We run stroke rehabilitation sessions in clinics and patients' homes, and we build our own equipment. Many patients have an ankle stiffened toes-down. We need a portable pneumatic lower-leg device: the seated patient rests a calf in it, and it swings the strapped foot up and down about the ankle, holding each lift for 20 s through an hour's session.

Our control cabinet stays. It offers up to two switched outlets for 4 mm tube, at 0 to 0.2 MPa with relief at 0.25 MPa, and vents them when stop is pressed. Therapy runs near 0.08 MPa, so friction matters. The cabinet also has a 5 V supply and an analogue input on a three-pin M8 lead. Rooms are dry, and the device is wiped down. No oil may reach the patient.

It is a middle-priced product. Our workshop cuts, machines, welds, prints and finishes metal and plastics, and suppliers offer moulding, casting, forging and standard parts.

| Need | Target |
|---|---|
| Volume | 10 a year |
| Ankle swing | 20° toes-up to 45° toes-down; each limit set by hand, back to neutral |
| Torque at 0.2 MPa, whole swing | 6.5 N m up, 4 N m down |
| Speed | 30°/s |
| On the foot rest | 4 kg, or a 40 N push, 105 mm toeward of the ankle |
| Resting leg | 100 N |
| Calf slope | adjustable, 15 to 30° |
| Fits | foot 105 mm wide, calf 120 mm wide |
| Air cut, 4 kg on | sinks through the full swing in 0.8 s or more; pressure gone within 2 s |
| Angle signal | within 1° |
| Standing free, empty | under the 4 kg, and under the 40 N push |
| Fingers | no gap beside the moving foot rest admits one |
| Mass | 8 kg |
| Space, all settings | 750 x 330 x 500 mm |

**Design reasoning**

**What the ankle asks for**

The 4 kg sits 105 mm up the sole and 85 mm out from the ankle, so its arm is 135 mm and its worst moment 4 × 9.81 × 0.135 = 5.3 N m. The 40 N push makes 40 × 0.105 = 4.2 N m. The 6.5 N m covers either. Going down, a relaxed ankle resists with some 4 N m, while the foot rest's own weight, about 1.1 kg at 45 mm, gives only 0.5 N m. Gravity will not bring the foot to 45°.

**Moving a foot on very little air**

A vane actuator on the ankle axis is compact. For 6.5 N m at 0.2 MPa, though, it needs a vane about 45 mm long in an 80 mm bore, beside the foot where width is short, and its lip seals would drag at 0.08 MPa. An air muscle that shortens by a fifth would have to be 625 mm long for the stroke I need. I choose a bought low-friction cylinder under the calf, with a graphite piston in a glass liner and no rubber seal. It needs no oil. It leaks a little, which the regulator makes up during the 20 s hold.

The cylinder pushes a 125 mm crank behind the heel. At neutral its pin lies 48° below the line of the rails, and its shortest lever, with the toes fully up, is 80.3 mm. A 24 mm bore has 452 mm², so the lift there is 0.2 × 452 × 0.0803 = 7.3 N m. I estimate 0.4 N m of friction: 2 N in the cylinder makes 0.16 N m, and the bearings' seals and the pins take some 0.1 N m each. That leaves 6.9 N m. With the pin at 41.5° the lever is only 72 mm, and its 6.5 N m leave nothing for friction. A larger bore would cure that too, but it would load the stoppers more and empty more slowly. A 20 mm bore would give 5.0 N m, and a 90 mm crank at the same angle has a 62 mm lever and gives 5.6 N m. The pin distance runs from 282 to 407 mm, so the swing uses 125 mm of a 150 mm stroke, with 7 mm spare at the short end and 18 mm at the long one.

For the return, a spring strong enough to give 4 N m would leave at most 3.3 N m of lift with the toes fully up. So I use both cabinet outlets and a double-acting cylinder. Less the 6 mm rod, 424 mm² pulls with 6.8 N m at the worst angle and 10.5 N m at 45° down.

When the air is cut, the rear chamber carries the load, and an open vent would let the foot fall. The rear port gets a quick exhaust valve with its own needle, so that the chamber empties at the device but at a metered rate. Throttled elbows on both ports meter the incoming air and set the speed.

**Foot rest and ankle**

The foot rest is folded from 3 mm 5052 sheet, 119 mm wide inside. A milled 6061 bar 12 mm thick runs behind the sole and carries the crank. Two flanged 12 mm stub shafts are screwed inside its ears, so nothing crosses the patient's ankle. They turn in bought self-aligning flange bearings, because a welded frame will not hold two bores in line. One shoulder locates the foot rest; the other stands 1.5 mm off its bearing. The walls pass the side plates at 7.5 mm to keep fingers out. For the same reason the near plate and the webs below it have no windows, which costs some 0.12 kg: through a 34 x 26 mm window in the plate a finger would meet the foot rest's wall under power, and through 50 mm windows in the webs the heel crank.

A hollow-shaft potentiometer sits on the far shaft. Its carrier rides on the shaft itself and a pin only stops it turning, so run-out puts no side load on the sensor. A drop of epoxy fills the play of its D-shaped drive.

**Limits a therapist can turn**

A row of pin holes is the simple stop. But with the stops close to the ankle, on a lever of about 26 mm toes-down, 5° steps lie 2.3 mm apart, too close for a row of useful pins. I use two M8 lead screws instead. Each draws a block along a slot in the near plate, and its shoe meets a cam on the foot rest. Eighteen turns free 45° down and twelve free 20° up; screwed in, both block the foot at neutral.

At relief pressure the pull makes 0.25 × 424 × 0.125 = 13.3 N m. With the 4 kg and the foot rest's own weight that is about 19.1 N m, or 735 N on the 26 mm lever. The screw's 3.8 mm neck sees 65 MPa. The contact on the cam is only about 3 mm wide, so the cam is wear steel and the shoe 42CrMo4. The plate on which the blocks slide is faced to 5 mm, hard anodised and greased.

**A frame that holds the leg and tilts**

One post beside the leg would leave room, but it would twist under a cylinder that pulls on the middle line. Two side loops with the cylinder between them load evenly. They are 22 mm square 6061 tube with 2 mm walls, sawn and TIG welded. The outer corner radius is 18 mm, tighter than such tube bends, so each rounded corner is a milled elbow with spigots. Rail holes that locate plates and bracket are drilled in one jig after welding.

The calf lies in a rolled 2 mm trough hooked over both top rails, 133 mm wide inside its pad. The loops hinge on 8 mm dowels over the front of the base. An M8 stud on each side runs in an arc slot 228 mm from the hinge. At the flattest setting the leg's 100 N acts about 230 mm behind the hinge: 23 N m. The frame's own weight adds an estimated 7 N m, which makes 30 N m, or 132 N at the slots. Four friction faces at 0.15 need 220 N from each stud, easy for a 35 mm knob.

The device wants to tip toward the toes, so I make the tilt plates and the cylinder bracket of steel and keep that weight at the knee end. That alone is not enough: with the front pads under the hinge, the empty device tips at a push of roughly 17 N. Two front feet of the same tube, capped and welded to the hinge tube, carry those pads 200 mm further toward the toes.

At ten a year I tool nothing. Sheet parts are laser-cut, blocks milled, pins and knobs turned, and the sensor cover and cam guard printed in PA12.

**Lines, assembly and service**

Both air tubes run from fittings in the far base rail, past the hinge, through bushed holes in the frame's cross bar and along the far web. A slack loop at each port takes the cylinder's 8° swing. The sensor cable runs in open clips up the far post and comes out whole.

Base and frame are welded and coated first. Then come the near plate with its stoppers, the far plate, the foot rest with shafts and bearings, the cylinder on its bracket, the trough, and the frame onto the base. The bearings' grub screws are tightened once the foot rest swings freely, and the sensor and the tilt plates go on last. Four screws release the bracket, and clips release both cylinder pins.

**Check**

- Volume: met; nothing needs tooling.
- Swing and limits: met, 20° up and 45° down, each back to neutral.
- Torque: met by calculation down, not shown up. At the worst angle it is 7.3 N m up, or 6.9 N m less the estimated friction, and 6.8 N m down. The lift's 0.4 N m to spare rests on that estimate, and the foot rest's own weight takes some 0.6 N m there: if the 6.5 N m must reach the foot, the bore has to grow. The friction, and the pressure that leakage past the piston costs behind the throttle, are to be measured.
- Speed: to be tested; the throttles are set for 30°/s at 0.08 MPa.
- Foot rest loads: met by the drive. With the toes fully up, where it gives 7.3 N m, the 4 kg takes at most 4.2 N m and the foot rest's own weight under 1 N m. The foot rest itself is to be load-tested.
- Resting leg: the clamps hold it on paper; the trough is to be tested.
- Slope: met, 13 to 33°.
- Fit: met, 133 mm for the calf and 119 mm for the foot, with 107 mm between the shaft flanges at the ankle. The sole is 260 mm long from the heel pad, so longer feet overhang.
- Air cut: to be tested. The needle is set for a 1 s sink under 4 kg, and I estimate 1.1 s to empty the chamber from 0.2 MPa.
- Angle: to be tested. 1° is 0.3% of the sensor's 333°, finer than such potentiometers are linear, so its reading has to be calibrated over the swing.
- Standing under 4 kg: met by calculation. At the steepest tilt the payload acts at most 153 mm in front of the hinge, and the front pads' edge lies at 207 mm, so it does not overturn the device. With the pads under the hinge the device would barely stand, with 5.9 N m restoring against the payload's 5.7 N m.
- Standing under a 40 N push: it does not tip, by calculation. Counting only 6 kg, about 300 mm behind the front pads' edge, 6 × 9.81 × 0.3 = 17.7 N m restores against at most 14.6 N m. To keep it from sliding, the pads need a friction of about 0.6 on the floor, which is to be tested, with softer pads if it falls short.
- Fingers: open from below, otherwise to be tested. Both webs are closed, and the near plate has only a 7 mm sight hole and 9.1 mm slots. The foot rest's walls pass the plates at 7.5 mm and the webs at 10.5 mm, too narrow for a 12 mm test finger. The nip between the cam and the toes-down stop is hooded. The gaps that remain, and the way up to the heel crank from below, are to be tried with the test finger. That way is 146 mm wide between the webs and needs a guard, which isn't in the model yet.
- Mass: about 7.2 kg estimated, to be weighed.
- Cabinet: met, with two 4 mm air inlets and a three-pin M8 socket for 5 V.
- Oil and wiping: open. The cylinder runs dry, but the stoppers' grease and oil cups need a cover or a dry lubricant. The pads' foam must be closed-cell, which isn't specified.
- Space: met, about 643 x 292 x 454 mm over all settings, without the leads to the cabinet.
- Cost: not costed. The ten milled elbows and the two stoppers are where I would look first.

design.py (build123d, millimetres) builds the pieces and their assembly, and ends with product, the parts list, where each made piece names the folder of its shop programs. Its other words: bodies: what moves as one, the first standing still; joins: how the copies of a body hold; joints: a tree, each at 0 in the pose drawn; after: joints that move first; holds_by: the pair that keeps a setting, or hand, or load; stops: copies that meet at the end of a range; loops: pins that close a linkage; couples: gears, screws, belts and cables; cables: drawn only; order: each copy with the way it comes from, and how far; show: about six seconds of the product at work; comes_out: pulls right out; in_place: wound, tied or threaded where it sits; carries: the load of its use; yearly: how many are made in a year; spec: the ratings, loads, sizes and flows of such a product; drives: what moves each axis; tools: tool points with their payload. Part 1 of 3:

FILE: design.py
"""Pneumatic lower-leg rehabilitation device: one air cylinder swings a foot rest about the ankle, in a frame that tilts on its base."""
import math

from build123d import *

# The base is laid out in x, y, z. The frame is laid out from the ankle axis: u along the rails toward the foot, y across, v up from the rails.

# Pose and ranges
TILT, TILT_RANGE = 30, (-17, 3)
TOES_UP, TOES_DOWN = 20, 45

# Threads: pitch, tap drill, clearance hole
PITCH = {3: 0.5, 4: 0.7, 5: 0.8, 6: 1, 8: 1.25}
CORE = {3: 2.5, 4: 3.3, 5: 4.2, 6: 5, 8: 6.8}
CLEAR = {3: 3.4, 4: 4.5, 5: 5.5}
M5_SINK_D, M5_SINK = 9.5, 5.5  # counterbore for an ISO 4762 M5 head
CONE_D = {4: 9, 5: 11.2}  # countersinks for ISO 10642 heads
NUT_HOLE, NUT_HEAD_D = 7, 9  # M5 blind rivet nut, countersunk so that plates lie flat on the tube
ACCESS_D = 8  # lets a driver, and an M4 cap screw on it, through a tube's wall
REAM_STOCK, REAM_SPARE = 0.25, 1  # the drill before a reamer is so much smaller, and goes so much deeper
LEAD = 0.5  # lead-in chamfer

# Square tube and its corners
TUBE, TUBE_R = 22, 4
TUBE_WALL = 2
HALF = TUBE / 2
CORNER_R, CORNER_LEG = 18, 15
CORNER_INNER_R = 3.5  # the cutter's round
SPIGOT_L, SPIGOT_W = 4, 17.8
COPE_LIP = 2.5  # depth of the notch in a tube that butts on another
VENT_D, VENT_AT = 3, 30  # lets the air out in welding

# Tilt hinge
HINGE_Z, HINGE_U, HINGE_V = 40, 92, -174
LUG_H, LUG_Y, LUG_EDGE = 26, 87, 1.5
LUG_SCREWS, LUG_TAP, LUG_DRILL = (4.5, 14.5), 9.5, 11
HINGE_PIN_D, HINGE_PIN_L, HINGE_PIN_IN, HINGE_PIN_SEAT = 8, 24, 12, 7.97  # ISO 8734 dowel, pressed into the hole of an undersize reamer
EYE_T, EYE_SEAT, EYE_SEAT_W, BUSH_OD, BUSH_FLANGE, HINGE_PLAY = 10, 1, 10.2, 10, 1, 0.5  # the play is on each side
EYE_Y = LUG_Y - HINGE_PLAY - BUSH_FLANGE - EYE_T

# Tilt clamp
CLAMP_R, CLAMP_ANGLE, TILT_SLOT = 228, 23, 8.5
TILT_PLATE_X, TILT_PLATE_Z, TILT_PLATE_R, TILT_PLATE_T = (-273, -186), (3, 154), 20, 3
TILT_PLATE_SCREWS, TILT_PLATE_SET = (-260, -229.5, -199), 2  # slotted, to centre the arc on the welded frame's hinge
CLAMP_U = HINGE_U - CLAMP_R * math.cos(math.radians(TILT - CLAMP_ANGLE))
CLAMP_V = HINGE_V - CLAMP_R * math.sin(math.radians(TILT - CLAMP_ANGLE))
CLAMP_PLATE_U, CLAMP_PLATE_V, CLAMP_PLATE_T = (-168, -121), (-226, -189), 12
WASHER_D, WASHER_T = 24, 2  # ISO 7093 M8
STUD_L, STUD_THREAD, STUD_COLLAR_D, STUD_COLLAR_T = 17.5, 12, 16, 3
KNOB_D, KNOB_L, KNOB_EDGE = 35, 17, 1
KNOB_BORE, KNOB_DEPTH, KNOB_PIN_D, KNOB_PIN_AT, KNOB_PIN_L = 8, 12, 3, 6, 24

# Side loops, struts and cross members: centre lines
SIDE_Y = 86
INNER_Y = SIDE_Y - HALF
TOP_V, LOW_V, KNEE_U, STRUT_U = 37, -53, -302, -147
BAR_TOP, BAR_T = -142, 15
BAR_POCKET_L, BAR_POCKET_W, BAR_POCKET_DEPTH = 76, 16, 11  # lightens the cross bar from below; the length is between the middles of its ends
STRUT_TUBE_V = -201
KNEE_BAR_U, KNEE_BAR_W, KNEE_BAR_T = -266, 30, 6  # level with the lower rails' underside, 9 mm below the calf pad's face
RAIL_U = KNEE_U + CORNER_LEG
TOP_RAIL_L = HINGE_U - CORNER_LEG - RAIL_U
LOW_RAIL_L = HINGE_U - HALF + COPE_LIP - RAIL_U
KNEE_POST_L = TOP_V - LOW_V - 2 * CORNER_LEG
END_POST_L = TOP_V - CORNER_LEG - BAR_TOP
STRUT_L = LOW_V - STRUT_TUBE_V - TUBE + COPE_LIP
FRAME_W = 2 * SIDE_Y + TUBE
EYE_DROP = BAR_TOP - BAR_T + EYE_SEAT - HINGE_V
WAY_D, WAY_U, HOSE_Y, CABLE_Y = 6, -4, (55, 65), 84  # each hose goes through the cross bar in a bushed hole, and the cable past it in a clip

# Base: the hinge axis stands over the middle of its foot-end tube, and its width closes the stack of each tilt clamp
BASE_L = 354
TILT_PLATE_Y = FRAME_W / 2 + CLAMP_PLATE_T + WASHER_T + TILT_PLATE_T  # DIN 988 shim rings beside the inner washers make up what the weldments are short
PAD_D, PAD_T, PAD_IN = 14, 1, 8  # under the knee-end corners and the front feet
FOOT_REACH, FOOT_Y, FOOT_CAP_T, FOOT_EDGE = 200, 95, 4, 2  # the front pads lie so far past the hinge, against tipping
FOOT_L = FOOT_REACH + PAD_D / 2 - HALF + COPE_LIP
BASE_Z, BASE_TOP = PAD_T + HALF, PAD_T + TUBE
BASE_X, BASE_Y = TUBE - BASE_L, TILT_PLATE_Y + HALF
BASE_RAIL_L, BASE_END_L = -BASE_X - 2 * CORNER_LEG, 2 * (BASE_Y - CORNER_LEG)
PORT_D, PORT_FLANGE_D, PORT_FLANGE_T, PORT_L = 13.5, 16, 2, 25
AIR_X, SOCKET_X = (-125, -95), -65  # air for the cylinder's rear port and for its front port
SOCKET_M, SOCKET_PITCH, SOCKET_CORE, SOCKET_DEPTH = 10, 0.75, 9.25, 13.5  # for an IEC 61076-2-104 M8 panel socket; the board's plug passes the core
PORT_TAP, SEAL_BORE, SEAL_D, SEAL_FREE, SEAL_T = 6, 5, 8, 1, 0.8  # ISO 16030 M5 ports and their sealing washers, free and squeezed

# Webs
WEB_T, WEB_U, WEB_V = 2, (-246, 96), (-158, -62)
WEB_LAP_U, WEB_LAP_V = -108, -57  # its lap on the lower rail

# Cylinder bracket
CHEEK_T, CHEEK_Y = 4, 76
CHEEK = ((-276, -64), (-276, -127), (-312, -127), (-312, -163), (-249, -163), (-223, -136), (-223, -64))
TAB_W, TAB_L, TAB_R = 18, 21, 3
BRACKET_TABS = (-267, -232)
BRACKET_TAB_D, PLATE_TAB_D, TAB_NOSE = 16, 21, 10  # depth, and outer face to screw
PIVOT_U, PIVOT_V = -288, -143
BEAM_BACK, BEAM_T, BEAM_H, BEAM_EAR = 20, 8, 24, 8
FORK_W, FORK_GAP, FORK_R, PIN_D = 26, 14, 3.5, 6
PIN_PLAY, PIN_HEAD_D, PIN_HEAD_T, PIN_END = 0.04, 10, 2, 3
CLIP_GROOVE_D, CLIP_GROOVE_W, CLIP_GAP = 5, 0.8, 0.2  # DIN 6799 5
SPACER_D, SPACER_T, SPACER_BORE = 9, 2.4, 6.1

# Air cylinder, 24 bore x 150 stroke, of which the foot rest's swing takes 125; lengths from its rear pin
BORE, STROKE, CLOSED = 24, 150, 275
ROD_D, BARREL_D, BARREL = 6, 28, (12, 198)
NOSE = ((19, 213), (11, 227))
LINER_D, LINER_START, PISTON_L = 26.4, 24, 14
AIR_GAP = 0.02  # piston and rod seal by their close fit alone
LINER = (LINER_START, LINER_START + PISTON_L + STROKE)
PORTS, PORT_FACE = (18, 193), 13
EYE_W, ROD_END_L, ROD_IN, ROD_THREAD = 9, 30, 10, 18  # ISO 12240-4 M6 rod end
ROD_L = CLOSED - ROD_END_L + ROD_IN - LINER[0] - PISTON_L / 2
FITTING_H, ELBOW_H, ELBOW_REACH, ELBOW_TURN = 16.7, 12, 18.5, 60  # push-in fittings for 4 mm tube
EXHAUST_H, EXHAUST_AF, EXHAUST_D, SILENCER_D, SILENCER = 20, 10, 11, 13, (6, 12)  # the quick exhaust valve on the rear port
EXHAUST_BOSS_D, EXHAUST_BOSS_L, EXHAUST_BOSS_OUT = 6.5, 3, 7  # seats the needle that throttles its exhaust; the last is from the valve's axis
NEEDLE_D, NEEDLE_H, NEEDLE_NUT_AF, NEEDLE_NUT_T = 4, 6, 7, 2  # the throttles' setting screws and lock nuts

# Pivot plates and bearings
PLATE_T, PLATE_Y = 5, INNER_Y
PLATE_U, PLATE_V, PLATE_NECK, PLATE_R = -103, (-60, 0), 47, 3.5
PLATE_INSET = 1
PLATE_END, PLATE_TOP = HINGE_U + HALF - PLATE_INSET, TOP_V + HALF - PLATE_INSET
SENSOR_PLATE_U, SENSOR_PLATE_STEP = -62, (-15, 30)  # the far plate is shorter
PIVOT_PLATE_SCREWS, SENSOR_PLATE_SCREWS = (-90, 66), (-54, 45)  # all four are driven through the far lower rail
PLATE_BORE = 34  # lets a driver at the shaft's screws
PLATE_TAB_U, PLATE_TAB_V = 38, 21
PLATE_TAB_HOLE, PLATE_TAB_TAP, PLATE_TAB_CLEAR = TOP_V - HALF - PLATE_TAB_V, 11, 8
HOUSING_D, HOUSING_H, BEARING_SEAL_D = 37, 11, 23
HOUSING_EARS, HOUSING_EAR_W, HOUSING_EAR_T, HOUSING_SCREWS = 62, 11, 5, 48
BEARING_D, BEARING_OD, BEARING_W, BEARING_RIM, BEARING_Z = 12, 28, 8, 17, (1.5, 16.5)  # insert of a KFL001 flange unit; z is its inner ring over the plate
GRUB_M, GRUB_PITCH, GRUB_L, GRUB_Z, GRUB_TURNS = 4, 0.5, 3, 13.5, (60, 180)
JOURNAL_PLAY, SHAFT_FLOAT = 0.02, 1.5  # h7; the near shoulder locates the foot rest, and the far one stands off its bearing
FLANGE_D, FLANGE_T, FLANGE_EDGE, FLANGE_PCD = 32, 6, 1, 24
PILOT_D, PILOT_PLAY = 14, 0.2
SHAFT_END_Y, SHAFT_CENTRE_D = PLATE_Y + BEARING_Z[1], 2.5

# Stoppers, toes-down and toes-up. Each screw turns in an anchor on the plate and draws a block along a slot; x runs from the anchor's middle away from the ankle
STOP_V, SLOT_W = -17.5, 9.1
ANCHOR_U, STOP_TURNS, STOP_SWING = {1: 23, 2: 36}, {1: 18, 2: 12}, {1: TOES_DOWN, 2: TOES_UP}
STOP_TRAVEL = {n: turns * PITCH[8] for n, turns in STOP_TURNS.items()}
ANCHOR_X, BLOCK_X, BLOCK_W, BLOCK_R, BLOCK_EDGE, DRAG_X = (-7, 8), (8, 28), 15, 3, 1, 16
ANCHOR_SINK = 0.2  # the anchor's screw lies so far under the face on which the shoe runs
OIL_D, OIL_CUP_D = 3, 10
NECK_D, NECK_L, LEAD_NUT_AF, LEAD_NUT_L = 14, 6, 19, 10
KNOB_X = 117
BLOCK_H, SCREW_Z, SCREW_WAY, BLOCK_TAP, BLOCK_DRILL = 44, 34, 8.5, 16.5, 19  # the lead nut's corners pass the end post however it is clocked
KEY_D, KEY_DROP, KEY_W, KEY_POCKET_W, KEY_POCKET = 6.8, 7, 4, 8, 3.5  # the anchor's keyhole
SCREW_HEAD_D, SCREW_HEAD_L, SCREW_NECK_D, SCREW_PLAY, SCREW_THREAD = 6.4, 3, 3.8, 0.1, 69  # the head passes the nut's thread
THRUST_X = ANCHOR_X[0] + KEY_POCKET
SCREW_NECK_L, SCREW_L = ANCHOR_X[1] - THRUST_X + SCREW_PLAY, KNOB_X + KNOB_DEPTH - THRUST_X
NUT_M, NUT_PITCH, NUT_SPIGOT_L, NUT_THREAD = 12, 1, 6.5, 16  # the lead nut's spigot screws into its block, and holds it both ways
NUT_RELIEF_D, NUT_RELIEF_W, NUT_LEAD, NUT_CORE, NUT_TAP, NUT_DRILL = 10.6, 1.5, 0.7, 11, 8, 10
SHOE_X, SHOE_T, SHOE_SCREW_X, TONGUE_X, TONGUE_W = (11, 50), 5.5, 21, (16, 36), 9  # the shoe's x starts at the middle of its round nose
SHOE_FLOAT = 0.15  # over a plate that is faced on both sides to 0.03, hard anodised and greased
TONGUE_DROP = 0.5  # beyond the block the tongue lies so far under the plate's face, and clears the end post
SKID_X, SKID_T = -6, 1  # the shoe runs on under the cam, and guides the block over 34 mm going out, as its tail does over 42 coming in
SHOE_Z = -PLATE_T - SHOE_FLOAT - SHOE_T
SIGHT_U, SIGHT_D, SIGHT_MOUTH = 23, 7, 10  # by ISO 13857 no finger reaches the cam through it, and the cam has no hole behind it
CAM_T, CAM_HUB_D, CAM_OVERRUN, CAM_R, CAM_GAP = 5, 34, 7, 3, 0.05  # the flanks run on for so many degrees
CAM_PIN_U, CAM_PIN_V, CAM_PIN_D, CAM_PIN_L = 20, -8, 4, 8  # clocks the cam to the tray

# Guard behind the pivot plate, over the nip between the cam and the toes-down shoe; the tray's ear covers the other nip as it closes
GUARD = ((0, 26), (-47, 12, 3), (-47, 0, 3), (-101, 0, 3), (-101, -29, 3), (-22, -63, 10), (0, -63))  # u, v, corner radius
GUARD_MOUTH = ((-13, 30), (-13, -34), (-6, -52), (-6, -70), (10, -70), (10, 30))  # where cam and ear come out
GUARD_ROOM, GUARD_WALL, GUARD_GAP = 9, 1.6, 2.5  # the gap is that round the ear's end
GUARD_SCREWS, GUARD_LUG_W, GUARD_LUG_H = ((-24, TOP_V), (-72, LOW_V)), 9, 5.5  # behind the rails, and driven through the far ones

# Foot rest
TRAY_T, TRAY_R, SOLE_U, TOE_V, WALL_H, WALL_R = 3, 4, 88, 214, 35, 25
TRAY_W = 125  # leaves 7.5 mm to each plate, too little for a finger
HEEL_V, HEEL_W, HEEL_H, HEEL_R, WALL_HEEL_V = -52, 102, 43, 10, -42
EAR_R, EAR_ROOT_V = 20, 29  # its end is round about the ankle axis
STRAP_SLOTS, STRAP_SLOT_U, STRAP_SLOT_L, STRAP_SLOT_W = (83.5, 145.5), 64, 33, 6
DRAINS, DRAIN_W = (52, 184), 3
SOLE_BAR_T, SOLE_BAR_R, LOAD_V = 12, 8, 105
SOLE_BAR_W, SOLE_BAR_END, SOLE_SCREWS = 30, -68, (-25, 40, 120, 185)
SOLE_SCREW_D = 5  # wide, so that the countersink takes two thirds of the sheet; the heads lie flush under the pad
POCKET_W, POCKET_DEPTH, POCKET_WEB = 20, 9, 14  # lighten the sole bar between its screws, on the tray's side
CRANK, CRANK_ANGLE = 125, 48
CRANK_U, CRANK_V, CRANK_R = (57, 102), (-104, -54), 14
CRANK_ROOT_U, CRANK_KNEE_V, CRANK_SLOT_V, CRANK_SCREW_V, CRANK_SCREW_Y = 70, -78, -71, -61, 6.5
CRANK_TAP, CRANK_DRILL = 11, 13
SOLE_PAD_T, SOLE_PAD_W, SOLE_PAD_V = 3, 110, (-45, 210)
HEEL_PAD_OVER = 3  # the heel pad stands so far over the lip's edge
CUFF_W, CUFF_T, CUFF_TOP = 25, 1.5, (6.5, 22.5)
PIN_U, PIN_V = CRANK * math.cos(math.radians(CRANK_ANGLE)), -CRANK * math.sin(math.radians(CRANK_ANGLE))
REACH = math.hypot(PIN_U - PIVOT_U, PIN_V - PIVOT_V)
SLOPE = math.degrees(math.atan2(PIN_V - PIVOT_V, PIN_U - PIVOT_U))
ROD_OUT = REACH - CLOSED

# Calf supporter
TROUGH_T, TROUGH_U, TROUGH_LIP_V, HOOK_R = 2, (-256, -97), 36, 4
TROUGH_R, TROUGH_SHORT_U, TROUGH_STEP_V, HOOK_PLAY = 55, -104, 4, 0.5
TROUGH_SCREWS = (-230, -123)  # down through the far hook
TROUGH_Y = INNER_Y - HOOK_PLAY
CALF_PAD_T, CALF_PAD_U, CALF_PAD_V = 6, (-254, -106), 15

# Angle sensor. Its carrier rides on the far shaft and follows any run-out; a pin in the plate only keeps it from turning
CARRIER_STAND, CARRIER_T, CARRIER_HUB, CARRIER_FLOAT = 2, 10, 7, 0.05  # it stands off the bearing's inner ring
CARRIER_BORE, CARRIER_PLAY, CARRIER_CHANNEL, CLIP_LAND = 8, 0.03, (-25, 12), 1.2  # the channel leaves room for the clip and the socket's leads
ARM_END, ARM_W, ARM_SLOT_L, ARM_PLAY = -61, 14, 8, 0.04
STAY_U, STAY_V, STAY_D, STAY_L, STAY_SEAT = -52, -14, 4, 30, 3.97  # ISO 8734 dowel, pressed into the hole of an undersize reamer
BOARD_U, BOARD_V, BOARD_T, BOARD_R, BOARD_HOLE = (-21, 21), (-34, 21), 1.6, 2, 6
BOARD_SCREWS, BOARD_SCREW_D = [(u, v) for v in (-29, 16) for u in (-16, 16)], 3.5  # the holes let the board centre itself on the shaft
DRIVE_D, DRIVE_FLAT, DRIVE_PLAY, DRIVE_OUT, DRIVE_FLAT_L = 4, 3.5, 0.06, 4.5, 4.5  # the far shaft's D end, for the 4 mm D hole of the potentiometer; the play is filled by its bond
JACK_U, JACK_V = 14.5, -15
COVER_WALL, COVER_GAP, COVER_H, COVER_SKIRT, COVER_BOSS_D, COVER_BOSS_H, COVER_SINK_D, COVER_MOUTH = 1.6, 0.6, 9, 3.5, 8.5, 6, 6, 11
CARRIER_Y = SHAFT_END_Y + CARRIER_STAND
BOARD_Y, SENSOR_CLIP_Y = CARRIER_Y + CARRIER_T, CARRIER_Y + CARRIER_HUB + CARRIER_FLOAT
DRIVE_END_Y = BOARD_Y + DRIVE_OUT

# Hoses, to the rear port and to the front port, and cable
HOSE_D, CABLE_D, CLIP_H, BUSH_GRIP = 4, 3, 4, 0.3
HOSE_CLIPS, HOSE_V, POST_CLIPS = ((-190, -110, -30, 50), (-95, -45, 35)), (-75, -84), (-55, -95)

# Test dummy: shank rows are u, half width, v below, v above; foot rows are v, half width, u at the instep, u at the sole
SHANK = ((-355, 8, 11, 26), (-351, 21, -1, 40), (-341, 35, -14, 59), (-328, 44, -23, 71), (-313, 48, -28, 76), (-296, 48, -32, 73), (-278, 48, -35, 66), (-258, 50, -40, 64),
         (-222, 53, -47, 65), (-186, 54, -49, 63), (-150, 50, -46, 58), (-110, 44, -40, 55), (-70, 36, -35, 52), (-26, 33, -33, 49))
FOOT = ((-45, 10, 50, 68), (-40, 22, 34, 77), (-27, 30, 14, 81), (-3, 33, -5, 81.5), (24, 36, -14, 81.5), (48, 39, -7, 81.5), (71, 42, 8.2, 81.5), (96, 45, 24.2, 81.5),
        (117, 47, 33, 81.5), (139, 47, 42, 81.5), (162, 44, 53, 81.5), (183, 36, 61, 81.5), (197, 17, 68, 80))
ANKLE_R, ANKLE_W = 48, 70

UP, DOWN = (Align.CENTER, Align.CENTER, Align.MIN), (Align.CENTER, Align.CENTER, Align.MAX)
X, Y, Z = Vector(1, 0, 0), Vector(0, 1, 0), Vector(0, 0, 1)
SIDES = (-1, 1)  # near, far


def at(x, y, z, up=Z, along=None):
    """A place with its z along up and its x along along."""
    return Plane((x, y, z), x_dir=along or (Z if abs(up.X) > 0.9 else X), z_dir=up).location


def span(xs, ys, radius=0):
    """The rectangle between two x and two y."""
    with BuildSketch() as sketch:
        with Locations((sum(xs) / 2, sum(ys) / 2)):
            Rectangle(abs(xs[1] - xs[0]), abs(ys[1] - ys[0]))
        if radius:
            fillet(sketch.vertices(), radius)
    return sketch.sketch


def outline(*corners):
    """A polygon of (x, y) or (x, y, corner radius)."""
    with BuildSketch() as sketch:
        with BuildLine():
            Polyline(*[c[:2] for c in corners], close=True)
        make_face()
        for x, y, radius in (c for c in corners if len(c) == 3):
            fillet(sketch.vertices().sort_by_distance((x, y, 0))[0], radius)
    return sketch.sketch


def turned(profile):
    """A solid of revolution about z, from (radius, z) corners."""
    with BuildPart() as part:
        revolve(Plane.XZ * outline(*profile), Axis.Z)
    return part.part


def drilled(places, d, depth):
    """Holes that run down the z of each place."""
    with Locations(*places):
        Cylinder(d / 2, depth, align=DOWN, mode=Mode.SUBTRACT)


def tapped(places, m, depth, drill):
    drilled(places, m, depth)
    drilled(places, CORE[m], drill)


def reamed(places, d, depth):
    """Blind holes, with the deeper hole and the point of the drill that goes first."""
    r, floor = (d - REAM_STOCK) / 2, -depth - REAM_SPARE
    with Locations(*places):
        add(turned([(0, 0), (d / 2, 0), (d / 2, -depth), (r, -depth), (r, floor), (0, floor - r * math.tan(math.radians(20)))]), mode=Mode.SUBTRACT)


def countersunk(places, d):
    """Cones of 90 degrees, d across at each place."""
    with Locations(*places):
        Cone(0, d / 2, d / 2, align=DOWN, mode=Mode.SUBTRACT)


# ---------------------------------------------------------------- tubes

def vent(face=Z):
    return [(VENT_AT, face, VENT_D)]


def base_rail_holes(side):
    nuts = [(x - BASE_X - CORNER_LEG, -side * Y, NUT_HOLE) for x in TILT_PLATE_SCREWS]
    return nuts + [(x - BASE_X - CORNER_LEG, face, PORT_D) for x in (*AIR_X, SOCKET_X) for face in (Y, -Y) if side > 0]


def screwed_from_within(x, face):
    """An M4 screw's hole in one wall, and the way to its head through the other."""
    return [(x, face, CLEAR[4]), (x, -face, ACCESS_D)]


def hinge_tube_holes():
    return [hole for side in SIDES for y in LUG_SCREWS for hole in screwed_from_within(BASE_END_L / 2 + side * (LUG_Y + y), Z)]


def driver_way(u):
    """Through a far rail, to a screw on the near side."""
    return [(u - RAIL_U, face, ACCESS_D) for face in (Y, -Y)]


def top_rail_holes(side):
    """These and the lower rails' holes are drilled in one jig once the frame is welded, so that plates and bracket meet them to 0.2."""
    tabs = [hole for way in SIDES for hole in screwed_from_within(way * PLATE_TAB_U - RAIL_U, -Z)]
    far = [(u - RAIL_U, Z, NUT_HOLE) for u in TROUGH_SCREWS] + driver_way(GUARD_SCREWS[0][0])
    return tabs + (far if side > 0 else [])


def low_rail_holes(side):
    near = [(u - RAIL_U, Y, NUT_HOLE) for u in PIVOT_PLATE_SCREWS]
    far = [hole for u in (*PIVOT_PLATE_SCREWS, GUARD_SCREWS[1][0]) for hole in driver_way(u)] + [hole for u in SENSOR_PLATE_SCREWS for hole in screwed_from_within(u - RAIL_U, -Y)]
    return [(u - RAIL_U, -Z, NUT_HOLE) for u in BRACKET_TABS] + (far if side > 0 else near)


def square_tube(length, holes, coped=()):
    """Tube along x. holes: (x, face, diameter), each through one wall. coped: the ends (-1, 1) that are notched to sit on another tube."""
    with BuildPart() as tube:
        with BuildSketch(Plane.YZ):
            RectangleRounded(TUBE, TUBE, TUBE_R)
            RectangleRounded(TUBE - 2 * TUBE_WALL, TUBE - 2 * TUBE_WALL, TUBE_R - TUBE_WALL, mode=Mode.SUBTRACT)
        extrude(amount=length)
        for x, face, d in holes:
            mouth = [at(*(x * X + HALF * face), face)]
            drilled(mouth, d, 2 * TUBE_WALL)
            if d == NUT_HOLE:
                countersunk(mouth, NUT_HEAD_D)
        for end in coped:
            with BuildSketch():
                with Locations((length / 2 + end * (length / 2 - COPE_LIP + HALF), 0)):
                    RectangleRounded(TUBE, TUBE, TUBE_R)
            extrude(amount=TUBE, both=True, mode=Mode.SUBTRACT)
    return tube.part


def make_base_rail():
    return square_tube(BASE_RAIL_L, base_rail_holes(-1))


def make_port_rail():
    return square_tube(BASE_RAIL_L, base_rail_holes(1))


def make_base_end_tube():
    return square_tube(BASE_END_L, vent(-Z))


def make_hinge_tube():
    return square_tube(BASE_END_L, hinge_tube_holes())


def make_near_top_rail():
    return square_tube(TOP_RAIL_L, vent(-Z) + top_rail_holes(-1))


def make_far_top_rail():
    return square_tube(TOP_RAIL_L, vent(-Z) + top_rail_holes(1))


def make_near_lower_rail():
    return square_tube(LOW_RAIL_L, vent() + low_rail_holes(-1), [1])


def make_far_lower_rail():
    return square_tube(LOW_RAIL_L, vent() + low_rail_holes(1), [1])


def make_knee_post():
    return square_tube(KNEE_POST_L, vent(-Z))


def make_end_post():
    return square_tube(END_POST_L, vent())


def make_strut():
    return square_tube(STRUT_L, vent(-Z), [1])


def make_strut_cross_tube():
    return square_tube(FRAME_W, vent(-Z))


def corner_outline(leg):
    return outline((-HALF, -HALF, CORNER_R), (leg, -HALF), (leg, HALF), (HALF, HALF, CORNER_INNER_R), (HALF, leg), (-HALF, leg))


def spigot_outline():
    return span((-SPIGOT_W / 2, SPIGOT_W / 2), (-SPIGOT_W / 2, SPIGOT_W / 2), TUBE_R - TUBE_WALL)


def make_corner():
    """A solid elbow with a spigot in each tube: no tube bends so tightly."""
    with BuildPart() as corner:
        extrude(corner_outline(CORNER_LEG), HALF, both=True)
        rims = corner.edges().filter_by(lambda e: abs(e.center().Z) > HALF - 0.1 and max(e.center().X, e.center().Y) < CORNER_LEG - 0.1)
        fillet(rims, TUBE_R)
        for way in (X, Y):
            extrude(at(*(CORNER_LEG * way), way, Z) * spigot_outline(), SPIGOT_L)
            chamfer(corner.faces().sort_by(Axis((0, 0, 0), way))[-1].edges(), LEAD)
    return corner.part


# ---------------------------------------------------------------- base

def make_front_foot():
    """Sits on the hinge tube, and is vented below."""
    return square_tube(FOOT_L, vent(Y), [-1])


def make_foot_cap():
    """Closes the toe end of a front foot, with a spigot in its tube."""
    with BuildPart() as cap:
        with BuildSketch():
            RectangleRounded(TUBE, TUBE, TUBE_R)
        extrude(amount=FOOT_CAP_T)
        fillet(cap.edges().group_by(Axis.Z)[-1], FOOT_EDGE)
        extrude(spigot_outline(), SPIGOT_L, dir=-Z)
    return cap.part


def make_floor_pad():
    with BuildPart() as pad:
        Cylinder(PAD_D / 2, PAD_T, align=UP)
    return pad.part


def lug_outline():
    return outline((-HALF, 0), (HALF, 0), (HALF, TUBE, TUBE_R), (-HALF, TUBE, TUBE_R))


def make_hinge_lug():
    """Stands on z = 0; the face that takes the hinge pin lies on y = 0. The outer screw's hole runs on to the pin's, and lets the air out."""
    with BuildPart() as lug:
        extrude(lug_outline(), LUG_H)
        chamfer(lug.edges().group_by(Axis.Z)[-1], LUG_EDGE)
        tapped([at(0, y, 0, -Z) for y in LUG_SCREWS], 4, LUG_TAP, LUG_DRILL)
        drilled([at(0, LUG_SCREWS[1], 0, -Z)], CORE[4], HINGE_Z - BASE_TOP)
        mouth = [at(0, 0, HINGE_Z - BASE_TOP, -Y)]
        reamed(mouth, HINGE_PIN_SEAT, HINGE_PIN_IN)
        countersunk(mouth, HINGE_PIN_D + 2 * LEAD)
    return lug.part


def make_tilt_plate():
    """Its origin is the hinge axis, on which the slot is centred."""
    (x0, x1), (z0, z1) = TILT_PLATE_X, (z - HINGE_Z for z in TILT_PLATE_Z)
    with BuildPart() as plate:
        extrude(outline((x0, z0, 1), (x1, z0, 1), (x1, z1, TILT_PLATE_R), (x0, z1, 1)), TILT_PLATE_T)
        with BuildSketch():
            with BuildLine(mode=Mode.PRIVATE) as arc:
                CenterArc((0, 0), CLAMP_R, 180 - CLAMP_ANGLE - TILT_RANGE[1], TILT_RANGE[1] - TILT_RANGE[0])
            SlotArc(arc.edge(), TILT_SLOT)
            with Locations(*[(x, BASE_Z - HINGE_Z) for x in TILT_PLATE_SCREWS]):
                SlotCenterToCenter(TILT_PLATE_SET, CLEAR[5])
        extrude(amount=TILT_PLATE_T, mode=Mode.SUBTRACT)
    return plate.part


def tilt_stud_profile():
    r, top = 4, STUD_COLLAR_T + KNOB_DEPTH - LEAD
    shank = KNOB_BORE / 2 - 0.02
    return [(0, -STUD_L), (r - 1, -STUD_L), (r, 1 - STUD_L), (r, 0), (STUD_COLLAR_D / 2, 0), (STUD_COLLAR_D / 2, STUD_COLLAR_T), (shank, STUD_COLLAR_T), (shank, top - LEAD), (shank - LEAD, top), (0, top)]


def make_tilt_stud():
    with BuildPart() as stud:
        add(turned(tilt_stud_profile()))
        drilled([at(0, KNOB_BORE, STUD_COLLAR_T + KNOB_PIN_AT, Y)], KNOB_PIN_D, 2 * KNOB_BORE)
    return stud.part


def make_knob():
    with BuildPart() as knob:
        Cylinder(KNOB_D / 2, KNOB_L, align=UP)
        chamfer(knob.edges().filter_by(GeomType.CIRCLE), KNOB_EDGE)
        drilled([at(0, 0, 0, -Z)], KNOB_BORE, KNOB_DEPTH)
        drilled([at(0, KNOB_D / 2, KNOB_PIN_AT, Y)], KNOB_PIN_D, KNOB_D)
    return knob.part


def port_bush_profile():
    r, flange, end = PORT_D / 2 - 0.04, PORT_FLANGE_D / 2, PORT_FLANGE_T - PORT_L
    return [(0, end), (r - LEAD, end), (r, end + LEAD), (r, 0), (flange, 0), (flange, PORT_FLANGE_T), (0, PORT_FLANGE_T)]


def make_air_bush():
    """Carries the air through the base rail, with an M5 port at each end."""
    with BuildPart() as bush:
        add(turned(port_bush_profile()))
        tapped([at(0, 0, PORT_FLANGE_T), at(0, 0, PORT_FLANGE_T - PORT_L, -Z)], 5, PORT_TAP, PORT_L)
    return bush.part


def make_socket_bush():
    with BuildPart() as bush:
        add(turned(port_bush_profile()))
        drilled([at(0, 0, PORT_FLANGE_T)], SOCKET_M, SOCKET_DEPTH)
        drilled([at(0, 0, PORT_FLANGE_T)], SOCKET_CORE, PORT_L)
    return bush.part


# ---------------------------------------------------------------- frame

def make_knee_cross_bar():
    with BuildPart() as bar:
        Box(2 * INNER_Y, KNEE_BAR_W, KNEE_BAR_T, align=UP)
    return bar.part


def make_cross_bar():
    """Two shallow seats in its underside hold the hinge eyes to their spacing in welding."""
    with BuildPart() as bar:
        with BuildSketch():
            RectangleRounded(FRAME_W, TUBE, TUBE_R)
        extrude(amount=-BAR_T)
        with Locations(*[(side * (EYE_Y + EYE_T / 2), 0, -BAR_T) for side in SIDES]):
            Box(EYE_SEAT_W, TUBE, EYE_SEAT, align=UP, mode=Mode.SUBTRACT)
        with BuildSketch(Plane.XY.offset(-BAR_T)):
            SlotCenterToCenter(BAR_POCKET_L, BAR_POCKET_W)
        extrude(amount=BAR_POCKET_DEPTH, mode=Mode.SUBTRACT)
        drilled([at(y, -WAY_U, 0) for y in HOSE_Y], WAY_D, BAR_T)
    return bar.part


def eye_outline():
    with BuildSketch() as sketch:
        Circle(HALF)
        Rectangle(TUBE, EYE_DROP, align=(Align.CENTER, Align.MIN))
    return sketch.sketch


def make_hinge_eye():
    with BuildPart() as eye:
        extrude(eye_outline(), EYE_T)
        drilled([at(0, 0, EYE_T)], BUSH_OD, EYE_T)
        chamfer(eye.edges().filter_by(GeomType.CIRCLE).filter_by(lambda e: e.radius < HALF - 1), LEAD)
    return eye.part


def make_clamp_plate():
    with BuildPart() as plate:
        extrude(span([u - CLAMP_U for u in CLAMP_PLATE_U], [v - CLAMP_V for v in CLAMP_PLATE_V], 1), CLAMP_PLATE_T)
        drilled([at(0, 0, CLAMP_PLATE_T)], 8, CLAMP_PLATE_T)
    return plate.part


def make_web():
    (u0, u1), (v0, v1), post, bar = WEB_U, WEB_V, HINGE_U - HALF - 0.5, BAR_TOP + 0.5
    with BuildPart() as web:
        extrude(outline((u0, v0), (post, v0), (post, bar), (u1, bar), (u1, v1), (WEB_LAP_U, v1), (WEB_LAP_U, WEB_LAP_V), (u0, WEB_LAP_V)), WEB_T)
    return web.part


def make_bracket_cheek():
    with BuildPart() as cheek:
        extrude(outline(*CHEEK), CHEEK_T)
    return cheek.part


def beam_outline():
    front, ear, gap = BEAM_T - BEAM_BACK, FORK_W / 2, FORK_GAP / 2
    half = [(CHEEK_Y, -BEAM_BACK), (CHEEK_Y, front), (ear, front, FORK_R), (ear, BEAM_EAR, 1), (gap, BEAM_EAR, 1), (gap, front, FORK_R)]
    return outline(*half, *[(-c[0], *c[1:]) for c in reversed(half)])


def make_bracket_beam():
    """Spans the cheeks, with the fork for the cylinder's eye; the pin runs along x."""
    with BuildPart() as beam:
        extrude(beam_outline(), BEAM_H / 2, both=True)
        drilled([at(FORK_W / 2, 0, 0, X)], PIN_D, FORK_W)
    return beam.part


def tab_outline(depth):
    return outline((-TAB_W / 2, TAB_NOSE - depth), (TAB_W / 2, TAB_NOSE - depth), (TAB_W / 2, TAB_NOSE, TUBE_R), (-TAB_W / 2, TAB_NOSE, TUBE_R))


def hanger_tab(depth):
    """Hangs under a rail by one screw along z; its free end is up, and its flat back faces -y."""
    with BuildPart() as tab:
        extrude(tab_outline(depth), TAB_L)
        fillet(tab.edges().group_by(Axis.Z)[-1].filter_by(lambda e: e.center().Y > TAB_NOSE - depth + 0.1), TAB_R)
    return tab.part


def make_bracket_tab():
    with BuildPart() as tab:
        add(hanger_tab(BRACKET_TAB_D))
        with Locations((0, 0, TAB_L)):
            CounterBoreHole(CLEAR[5] / 2, M5_SINK_D / 2, M5_SINK)
    return tab.part


def make_plate_tab():
    """The screw from the rail finds its thread beyond the hole for the plate's screw."""
    with BuildPart() as tab:
        add(hanger_tab(PLATE_TAB_D))
        drilled([at(0, 0, TAB_L)], 4, TAB_L)
        drilled([at(0, 0, 0, -Z)], CLEAR[4], PLATE_TAB_CLEAR)
        tapped([at(0, TAB_NOSE - PLATE_TAB_D, PLATE_TAB_HOLE, -Y)], 4, PLATE_TAB_TAP, PLATE_TAB_D)
    return tab.part


def side_plate_outline(start, *top):
    """From the knee end round the toe corner; top holds the corners from there back to the neck."""
    (v0, v1), neck = PLATE_V, -PLATE_NECK
    return outline((start, v0, 1), (PLATE_END, v0, 1), (PLATE_END, PLATE_TOP, CORNER_R - PLATE_INSET), *top, (neck, v1, PLATE_R), (start, v1, 1))


def pivot_plate_outline():
    return side_plate_outline(PLATE_U, (-PLATE_NECK, PLATE_TOP, PLATE_R))


def sensor_plate_outline():
    u, v = SENSOR_PLATE_STEP
    return side_plate_outline(SENSOR_PLATE_U, (u, PLATE_TOP, PLATE_R), (u, v, PLATE_R), (-PLATE_NECK, v, 1))


def side_plate(shape):
    """What both plates share: the way for the shaft, and the holes for the bearing's and the tabs' screws."""
    with BuildPart() as plate:
        extrude(shape, PLATE_T, dir=Z)
        drilled([at(0, 0, PLATE_T)], PLATE_BORE, PLATE_T)
        drilled([at(way * HOUSING_SCREWS / 2, 0, PLATE_T) for way in SIDES], 5, PLATE_T)
        drilled([at(way * PLATE_TAB_U, PLATE_TAB_V, PLATE_T) for way in SIDES], CLEAR[4], PLATE_T)
    return plate.part


def stop_u(n, x):
    """Where a stopper's x lies along the rails."""
    return SIDES[n - 1] * (ANCHOR_U[n] + x)


def stopper_slot(n):
    """Its outer end stops the shoe's tongue at the full swing; inward, the block meets its anchor first."""
    inner, outer = stop_u(n, TONGUE_X[0] - LEAD), stop_u(n, TONGUE_X[1] + STOP_TRAVEL[n])
    with BuildSketch() as slot:
        with Locations(((inner + outer) / 2, STOP_V)):
            SlotCenterToCenter(abs(outer - inner), SLOT_W)
    return slot.sketch


def make_pivot_plate():
    """Its inner face lies on z = 0."""
    with BuildPart() as plate:
        add(side_plate(pivot_plate_outline()))
        for n in ANCHOR_U:
            extrude(stopper_slot(n), PLATE_T, mode=Mode.SUBTRACT)
            chamfer(plate.edges(Select.LAST).group_by(Axis.Z)[-1], LEAD)
        with Locations(*[at(stop_u(n, 0), STOP_V, 0, -Z) for n in ANCHOR_U]):
            CounterSinkHole(CLEAR[5] / 2, CONE_D[5] / 2 + ANCHOR_SINK, counter_sink_angle=90)
        with Locations((SIGHT_U, STOP_V, PLATE_T)):
            CounterSinkHole(SIGHT_D / 2, SIGHT_MOUTH / 2, counter_sink_angle=90)
        drilled([at(u, v, PLATE_T) for u, v in GUARD_SCREWS], 3, PLATE_T)
        drilled([at(u, LOW_V, PLATE_T) for u in PIVOT_PLATE_SCREWS], CLEAR[5], PLATE_T)
    return plate.part


def make_sensor_plate():
    with BuildPart() as plate:
        add(side_plate(sensor_plate_outline()))
        drilled([at(STAY_U, STAY_V, PLATE_T)], STAY_SEAT, PLATE_T)
        countersunk([at(STAY_U, STAY_V, 0, -Z)], STAY_D + 2 * LEAD)
        drilled([at(u, LOW_V, PLATE_T) for u in SENSOR_PLATE_SCREWS], 4, PLATE_T)
    return plate.part


def trough_section(inner, outer, hooked):
    """Across the trough, in y and v: the layer between two distances from its inside."""
    wall, top = TROUGH_Y - TROUGH_T, TOP_V + HALF
    lip = SIDE_Y + HALF + HOOK_PLAY

    def half(d):
        bowl = [(wall + d, -TROUGH_R - d, TROUGH_R + d)]
        r = HOOK_R + TROUGH_T - d
        hook = [(wall + d, top + TROUGH_T - d, r), (lip + TROUGH_T - d, top + TROUGH_T - d, r), (lip + TROUGH_T - d, TROUGH_LIP_V)]
        return bowl + (hook if hooked else [(wall + d, CALF_PAD_V)])

    right = half(outer) + half(inner)[::-1]
    return outline(*right, *[(-c[0], *c[1:]) for c in reversed(right)])


def make_calf_supporter():
    """A rolled trough that hooks over both top rails; its bowl stops short of the pivot plates."""
    with BuildPart() as trough:
        extrude(Plane.YZ.offset(TROUGH_U[0]) * trough_section(0, TROUGH_T, True), TROUGH_U[1] - TROUGH_U[0], dir=X)
        extrude(Plane.XZ * span((TROUGH_SHORT_U, 0), (-2 * TROUGH_R, TROUGH_STEP_V)), INNER_Y, both=True, mode=Mode.SUBTRACT)
        drilled([at(u, SIDE_Y, TOP_V + HALF + TROUGH_T) for u in TROUGH_SCREWS], CLEAR[5], TROUGH_T)
    return trough.part


def make_calf_pad():
    with BuildPart() as pad:
        extrude(Plane.YZ.offset(CALF_PAD_U[0]) * trough_section(-CALF_PAD_T, 0, False), CALF_PAD_U[1] - CALF_PAD_U[0], dir=X)
    return pad.part

# ---------------------------------------------------------------- stoppers

def anchor_outline():
    (x0, x1), half = ANCHOR_X, BLOCK_W / 2
    return outline((x0, -half, BLOCK_R), (x1, -half), (x1, half), (x0, half, BLOCK_R))


def break_rim(part, joint_x):
    """Chamfers the outer face of an anchor or a block, but not where the two meet."""
    chamfer(part.edges().group_by(Axis.Z)[-1].filter_by(lambda e: abs(e.center().X - joint_x) > 0.1), BLOCK_EDGE)


def make_stopper_anchor():
    """Stands on the plate at z = 0. The screw's head goes through the eye of its keyhole, and rises into the slot as the anchor is set down."""
    with BuildPart() as anchor:
        extrude(anchor_outline(), BLOCK_H)
        break_rim(anchor, ANCHOR_X[1])
        tapped([at(0, 0, 0, -Z)], 5, BLOCK_TAP, BLOCK_DRILL)
        drilled([at(ANCHOR_X[1], 0, SCREW_Z - KEY_DROP, X)], KEY_D, ANCHOR_X[1] - ANCHOR_X[0])
        for width, depth in ((KEY_W, ANCHOR_X[1] - ANCHOR_X[0]), (KEY_POCKET_W, KEY_POCKET)):
            with BuildSketch(Plane.YZ.offset(ANCHOR_X[0])):
                with Locations((0, SCREW_Z - KEY_DROP / 2)):
                    SlotCenterToCenter(KEY_DROP, width, 90)
            extrude(amount=depth, mode=Mode.SUBTRACT)
        with Locations((0, 0, BLOCK_H)):
            CounterSinkHole(OIL_D / 2, OIL_CUP_D / 2, BLOCK_H - SCREW_Z, 90)
    return anchor.part


def block_outline():
    return span(BLOCK_X, (-BLOCK_W / 2, BLOCK_W / 2))


def make_stopper_block():
    """Slides on the plate at z = 0, with the shoe screwed under it and the lead nut into its outer end."""
    end = [at(BLOCK_X[1], 0, SCREW_Z, X)]
    with BuildPart() as block:
        extrude(block_outline(), BLOCK_H)
        break_rim(block, BLOCK_X[0])
        tapped([at(SHOE_SCREW_X, 0, 0, -Z)], 5, BLOCK_TAP, BLOCK_DRILL)
        drilled(end, SCREW_WAY, BLOCK_X[1] - BLOCK_X[0])
        drilled(end, NUT_CORE, NUT_DRILL)
        drilled(end, NUT_M, NUT_TAP)
        drilled([at(DRAG_X, 0, BLOCK_H)], 6, BLOCK_H - SCREW_Z)
    return block.part


def shoe_outline():
    with BuildSketch() as sketch:
        add(outline((SHOE_X[0], -BLOCK_W / 2), (SHOE_X[1], -BLOCK_W / 2, 1), (SHOE_X[1], BLOCK_W / 2, 1), (SHOE_X[0], BLOCK_W / 2)))
        with Locations((SHOE_X[0], 0)):
            Circle(BLOCK_W / 2)
    return sketch.sketch


def skid_outline():
    return span((SKID_X, SHOE_X[1]), (-BLOCK_W / 2, BLOCK_W / 2), 1)


def tongue_outline():
    with BuildSketch() as sketch:
        with Locations((sum(TONGUE_X) / 2, 0)):
            SlotCenterToCenter(TONGUE_X[1] - TONGUE_X[0], TONGUE_W)
    return sketch.sketch


def make_stop_shoe():
    """Lies behind the plate, where its round nose meets the cam; its tongue runs in the slot and seats on the block at z = 0."""
    with BuildPart() as shoe:
        extrude(Pos(Z=SHOE_Z) * shoe_outline(), SHOE_T, dir=Z)
        extrude(Pos(Z=SHOE_Z + SHOE_T) * skid_outline(), SKID_T, dir=-Z)
        extrude(tongue_outline(), -SHOE_Z, dir=-Z)
        extrude(span((BLOCK_X[1], SHOE_X[1]), (-BLOCK_W / 2, BLOCK_W / 2)), TONGUE_DROP, dir=-Z, mode=Mode.SUBTRACT)
        with Locations(at(SHOE_SCREW_X, 0, SHOE_Z, -Z)):
            CounterSinkHole(CLEAR[5] / 2, CONE_D[5] / 2, counter_sink_angle=90)
    return shoe.part


def stopper_screw_profile():
    """Its head bears on the anchor at z = 0, and takes the pull of the stop."""
    r, head, neck = 4, SCREW_HEAD_D / 2, SCREW_NECK_D / 2
    return [(0, -SCREW_HEAD_L), (head - 0.3, -SCREW_HEAD_L), (head, 0.3 - SCREW_HEAD_L), (head, 0), (neck, 0), (neck, SCREW_NECK_L), (head, SCREW_NECK_L),
            (r, SCREW_NECK_L + r - head), (r, SCREW_L - LEAD), (r - LEAD, SCREW_L), (0, SCREW_L)]


def make_stopper_screw():
    with BuildPart() as screw:
        add(turned(stopper_screw_profile()))
        drilled([at(0, KNOB_BORE, SCREW_L - KNOB_DEPTH + KNOB_PIN_AT, Y)], KNOB_PIN_D, 2 * KNOB_BORE)
    return screw.part


def nut_profile(m, af, height):
    land, corner = af / 2 - 0.25, af / math.sqrt(3) + 0.2
    bevel = (corner - land) * math.tan(math.radians(30))
    return [(m / 2, 0), (land, 0), (corner, bevel), (corner, height - bevel), (land, height), (m / 2, height)]


def hexagon_nut(m, af, height):
    with BuildPart() as nut:
        with BuildSketch():
            RegularPolygon(af / 2, 6, major_radius=False)
        extrude(amount=height)
        add(turned(nut_profile(m, af, height)), mode=Mode.INTERSECT)
    return nut.part


def nut_neck_profile():
    spigot, neck = NUT_M / 2, NECK_D / 2
    return [(0, -NUT_SPIGOT_L), (spigot - NUT_LEAD, -NUT_SPIGOT_L), (spigot, NUT_LEAD - NUT_SPIGOT_L), (spigot, 0), (neck, 0), (neck, NECK_L), (0, NECK_L)]


def make_lead_nut():
    """The block bears on its neck at z = 0."""
    end, length = [at(0, 0, NECK_L + LEAD_NUT_L)], NUT_SPIGOT_L + NECK_L + LEAD_NUT_L
    with BuildPart() as nut:
        add(turned(nut_neck_profile()))
        add(Pos(Z=-NUT_RELIEF_W) * ring(NUT_RELIEF_D, NECK_D, NUT_RELIEF_W), mode=Mode.SUBTRACT)
        add(Pos(Z=NECK_L) * hexagon_nut(8, LEAD_NUT_AF, LEAD_NUT_L))
        drilled(end, 8, length)
        drilled(end, SCREW_WAY, length - NUT_THREAD)
    return nut.part


def nose_track(n, angle):
    """The middle of a shoe's nose, as the cam sees it, when its stopper is set to the angle."""
    return Vector(stop_u(n, SHOE_X[0] + STOP_TRAVEL[n] * angle / STOP_SWING[n]), STOP_V).rotate(Axis.Z, -SIDES[n - 1] * angle)


def cam_flank(n):
    """Three points of the arc that follows the nose, so that each turn of the knob frees the same angle; the first is nearest the hub."""
    swing = STOP_SWING[n]
    track = Edge.make_three_point_arc(*[nose_track(n, angle) for angle in (0, swing / 2, swing)])
    centre, radius = track.arc_center, track.radius - BLOCK_W / 2 - CAM_GAP
    return [centre + (nose_track(n, angle) - centre).normalized() * radius for angle in (-CAM_OVERRUN, swing / 2, swing + CAM_OVERRUN)]


def cam_outline():
    down, up, r = cam_flank(1), cam_flank(2), CAM_HUB_D / 2
    hub_down, hub_up = ((p.normalized() * r).rotate(Axis.Z, way * math.degrees(math.acos(r / p.length))) for way, p in zip(SIDES, (down[0], up[0])))
    with BuildSketch() as sketch:
        with BuildLine():
            for ends in ((hub_down, down[0]), (down[2], up[2]), (up[0], hub_up)):
                Line(*ends)
            for points in (down, up, (hub_up, (0, r), hub_down)):
                ThreePointArc(*points)
        make_face()
        fillet([sketch.vertices().sort_by_distance(p)[0] for p in (down[0], down[2], up[2], up[0])], CAM_R)
    return sketch.sketch


def flange_spots():
    return [Vector(FLANGE_PCD / 2, 0).rotate(Axis.Z, 45 + 90 * k) for k in range(4)]


def make_stop_cam():
    with BuildPart() as cam:
        extrude(cam_outline(), CAM_T, dir=Z)
        for u, v, d in ((0, 0, PILOT_D), (CAM_PIN_U, CAM_PIN_V, CAM_PIN_D)):
            drilled([at(u, v, CAM_T)], d, CAM_T)
        drilled([at(p.X, p.Y, CAM_T) for p in flange_spots()], CLEAR[4], CAM_T)
    return cam.part


def guard_outline():
    return outline(*GUARD)


def guard_room():
    with BuildSketch() as room:
        add(guard_outline())
        offset(amount=-GUARD_WALL)
    return room.sketch


def guard_mouth():
    with BuildSketch() as mouth:
        add(outline(*GUARD_MOUTH))
        Circle(EAR_R + GUARD_GAP)
    return mouth.sketch


def make_cam_guard():
    """A shallow hood on the pivot plate's inner face, z = 0, with a lug for each screw."""
    with BuildPart() as guard:
        extrude(guard_outline(), GUARD_ROOM + GUARD_WALL, dir=-Z)
        fillet(guard.edges().group_by(Axis.Z)[0], 1)
        with BuildSketch():
            for u, v in GUARD_SCREWS:
                SlotCenterPoint((u, (v + STOP_V) / 2), (u, v), GUARD_LUG_W)
        extrude(amount=-GUARD_LUG_H)
        extrude(guard_room(), GUARD_ROOM, dir=-Z, mode=Mode.SUBTRACT)
        extrude(guard_mouth(), GUARD_ROOM + GUARD_WALL, dir=-Z, mode=Mode.SUBTRACT)
        drilled([at(u, v, 0) for u, v in GUARD_SCREWS], CLEAR[3], GUARD_LUG_H)
    return guard.part


# ---------------------------------------------------------------- foot rest

def tray_wall():
    """A side wall with its ear and strap slots, in v and height over the tray's underside."""
    root = Vector(EAR_ROOT_V, WALL_H - SOLE_U)
    tangent = (root.normalized() * EAR_R).rotate(Axis.Z, math.degrees(math.acos(EAR_R / root.length)))
    with BuildSketch() as wall:
        add(outline((WALL_HEEL_V, 0), (TOE_V, 0), (TOE_V, WALL_H, WALL_R), (EAR_ROOT_V, WALL_H, TRAY_R), (tangent.X, SOLE_U + tangent.Y), (-EAR_R, SOLE_U),
                    (-EAR_R, SOLE_U - EAR_R, HEEL_R), (WALL_HEEL_V, WALL_H, HEEL_R)))
        with Locations((0, SOLE_U)):
            Circle(EAR_R)
        with Locations(*[(v, SOLE_U - STRAP_SLOT_U) for v in STRAP_SLOTS]):
            SlotOverall(STRAP_SLOT_L, STRAP_SLOT_W, mode=Mode.SUBTRACT)
        with Locations((0, SOLE_U)):
            Circle(PILOT_D / 2, mode=Mode.SUBTRACT)
            with Locations(*flange_spots()):
                Circle(CLEAR[4] / 2, mode=Mode.SUBTRACT)
    return wall.sketch


def make_foot_tray():
    """Folded from one blank: x runs from heel to toe, and z up from its underside."""
    side, bend, tall, t = TRAY_W / 2, TRAY_R + TRAY_T, SOLE_U + 2 * EAR_R, TRAY_T
    channel = outline((-side, tall), (-side, 0, bend), (side, 0, bend), (side, tall), (side - t, tall), (side - t, t, TRAY_R), (t - side, t, TRAY_R), (t - side, tall))
    heel = outline((WALL_HEEL_V, 0), (WALL_HEEL_V, t), (HEEL_V + t, t, TRAY_R), (HEEL_V + t, HEEL_H), (HEEL_V, HEEL_H), (HEEL_V, 0, bend))
    with BuildPart() as tray:
        extrude(Plane.YZ * channel, TOE_V, both=True)
        extrude(Plane.XZ * tray_wall(), TRAY_W, both=True, mode=Mode.INTERSECT)
        extrude(Plane.XZ * heel, HEEL_W / 2, both=True)
        fillet(tray.edges().filter_by(Axis.X).filter_by(lambda e: e.center().X < WALL_HEEL_V and e.center().Z > HEEL_H - 0.1), HEEL_R)
        with Locations(*[(v, way * side, 0) for v in DRAINS for way in SIDES]):
            Box(DRAIN_W, 2 * bend, 2 * bend, mode=Mode.SUBTRACT)
        with Locations(*[(v, 0, t) for v in SOLE_SCREWS]):
            CounterSinkHole(SOLE_SCREW_D / 2, CONE_D[4] / 2, counter_sink_angle=90)
        drilled([at(CAM_PIN_V, -side, SOLE_U - CAM_PIN_U, -Y)], CAM_PIN_D, t)
    return tray.part


def sole_bar_outline():
    half = [(SOLE_BAR_END, FORK_W / 2), (LOAD_V, SOLE_BAR_W / 2), (TOE_V, FORK_W / 2)]
    return outline(*[(v, -y) for v, y in half], *reversed(half))


def sole_bar_pockets():
    """The middles of each pocket's round ends."""
    inset = (POCKET_WEB + POCKET_W) / 2
    return [(a + inset, b - inset) for a, b in zip(SOLE_SCREWS, SOLE_SCREWS[1:])]


def make_sole_bar():
    """Behind the tray, from the crank to the toe: x runs along it, and z away from the tray."""
    with BuildPart() as bar:
        extrude(sole_bar_outline(), SOLE_BAR_T)
        fillet(bar.edges().group_by(Axis.Z)[-1].sort_by(Axis.X)[-1], SOLE_BAR_R)
        drilled([at(v, 0, SOLE_BAR_T) for v in SOLE_SCREWS], 4, SOLE_BAR_T)
        with BuildSketch():
            for a, b in sole_bar_pockets():
                SlotCenterPoint(((a + b) / 2, 0), (b, 0), POCKET_W)
        extrude(amount=POCKET_DEPTH, mode=Mode.SUBTRACT)
        with Locations(*[(CRANK_SCREW_V, way * CRANK_SCREW_Y, SOLE_BAR_T) for way in SIDES]):
            CounterBoreHole(CLEAR[5] / 2, M5_SINK_D / 2, M5_SINK)
    return bar.part


def crank_outline():
    (u0, u1), (v0, v1) = CRANK_U, CRANK_V
    return outline((u0, v0, CRANK_R), (u1, v0, CRANK_R), (u1, v1), (CRANK_ROOT_U, v1, 2), (u0, CRANK_KNEE_V, CRANK_R))


def make_heel_crank():
    """A fork for the rod end, stepped to sit on the end of the sole bar."""
    with BuildPart() as crank:
        extrude(crank_outline(), FORK_W / 2, both=True)
        extrude(span((SOLE_U, CRANK_U[1]), (SOLE_BAR_END, CRANK_V[1])), FORK_W / 2, both=True, mode=Mode.SUBTRACT)
        extrude(span(CRANK_U, (CRANK_V[0], CRANK_SLOT_V)), FORK_GAP / 2, both=True, mode=Mode.SUBTRACT)
        drilled([at(PIN_U, PIN_V, FORK_W / 2)], PIN_D, FORK_W)
        tapped([at(SOLE_U, CRANK_SCREW_V, way * CRANK_SCREW_Y, X) for way in SIDES], 5, CRANK_TAP, CRANK_DRILL)
    return crank.part


def make_sole_pad():
    with BuildPart() as pad:
        extrude(span(SOLE_PAD_V, (-SOLE_PAD_W / 2, SOLE_PAD_W / 2), HEEL_R), SOLE_PAD_T)
    return pad.part


def make_heel_pad():
    """Lines the tray's heel lip: y is the height over the tray's underside."""
    with BuildPart() as pad:
        extrude(span((-HEEL_W / 2, HEEL_W / 2), (TRAY_T + TRAY_R, HEEL_H + HEEL_PAD_OVER), HEEL_R), SOLE_PAD_T)
    return pad.part


def shaft_profile(drive):
    """z is the distance from the middle of the device. The flange lies inside the tray's ear, so that its screws are driven from outside."""
    seat, flange, pilot, r = TRAY_W / 2 - TRAY_T, FLANGE_D / 2, (PILOT_D - PILOT_PLAY) / 2, (BEARING_D - JOURNAL_PLAY) / 2
    back, shoulder, end = seat - FLANGE_T, PLATE_Y + BEARING_Z[0] - (SHAFT_FLOAT if drive else 0), CARRIER_Y if drive else SHAFT_END_Y
    spigot, land, stem = (CARRIER_BORE - CARRIER_PLAY) / 2, SENSOR_CLIP_Y + CLIP_GROOVE_W + CLIP_LAND, (DRIVE_D - DRIVE_PLAY) / 2
    tip = [(spigot, end), (spigot, land - 0.3), (spigot - 0.3, land), (stem, land), (stem, DRIVE_END_Y - 0.3), (stem - 0.3, DRIVE_END_Y), (0, DRIVE_END_Y)] if drive else [(0, end)]
    return [(0, back), (flange - FLANGE_EDGE, back), (flange, back + FLANGE_EDGE), (flange, seat), (pilot, seat), (pilot, shoulder - 0.3), (pilot - 0.3, shoulder),
            (r, shoulder), (r, end - LEAD), (r - LEAD, end), *tip]


def shaft_blank(drive):
    with BuildPart() as shaft:
        add(turned(shaft_profile(drive)))
        drilled([at(p.X, p.Y, TRAY_W / 2 - TRAY_T) for p in flange_spots()], 4, FLANGE_T)
    return shaft.part


def make_stub_shaft():
    with BuildPart() as shaft:
        add(shaft_blank(False))
        countersunk([at(0, 0, SHAFT_END_Y)], SHAFT_CENTRE_D)
    return shaft.part
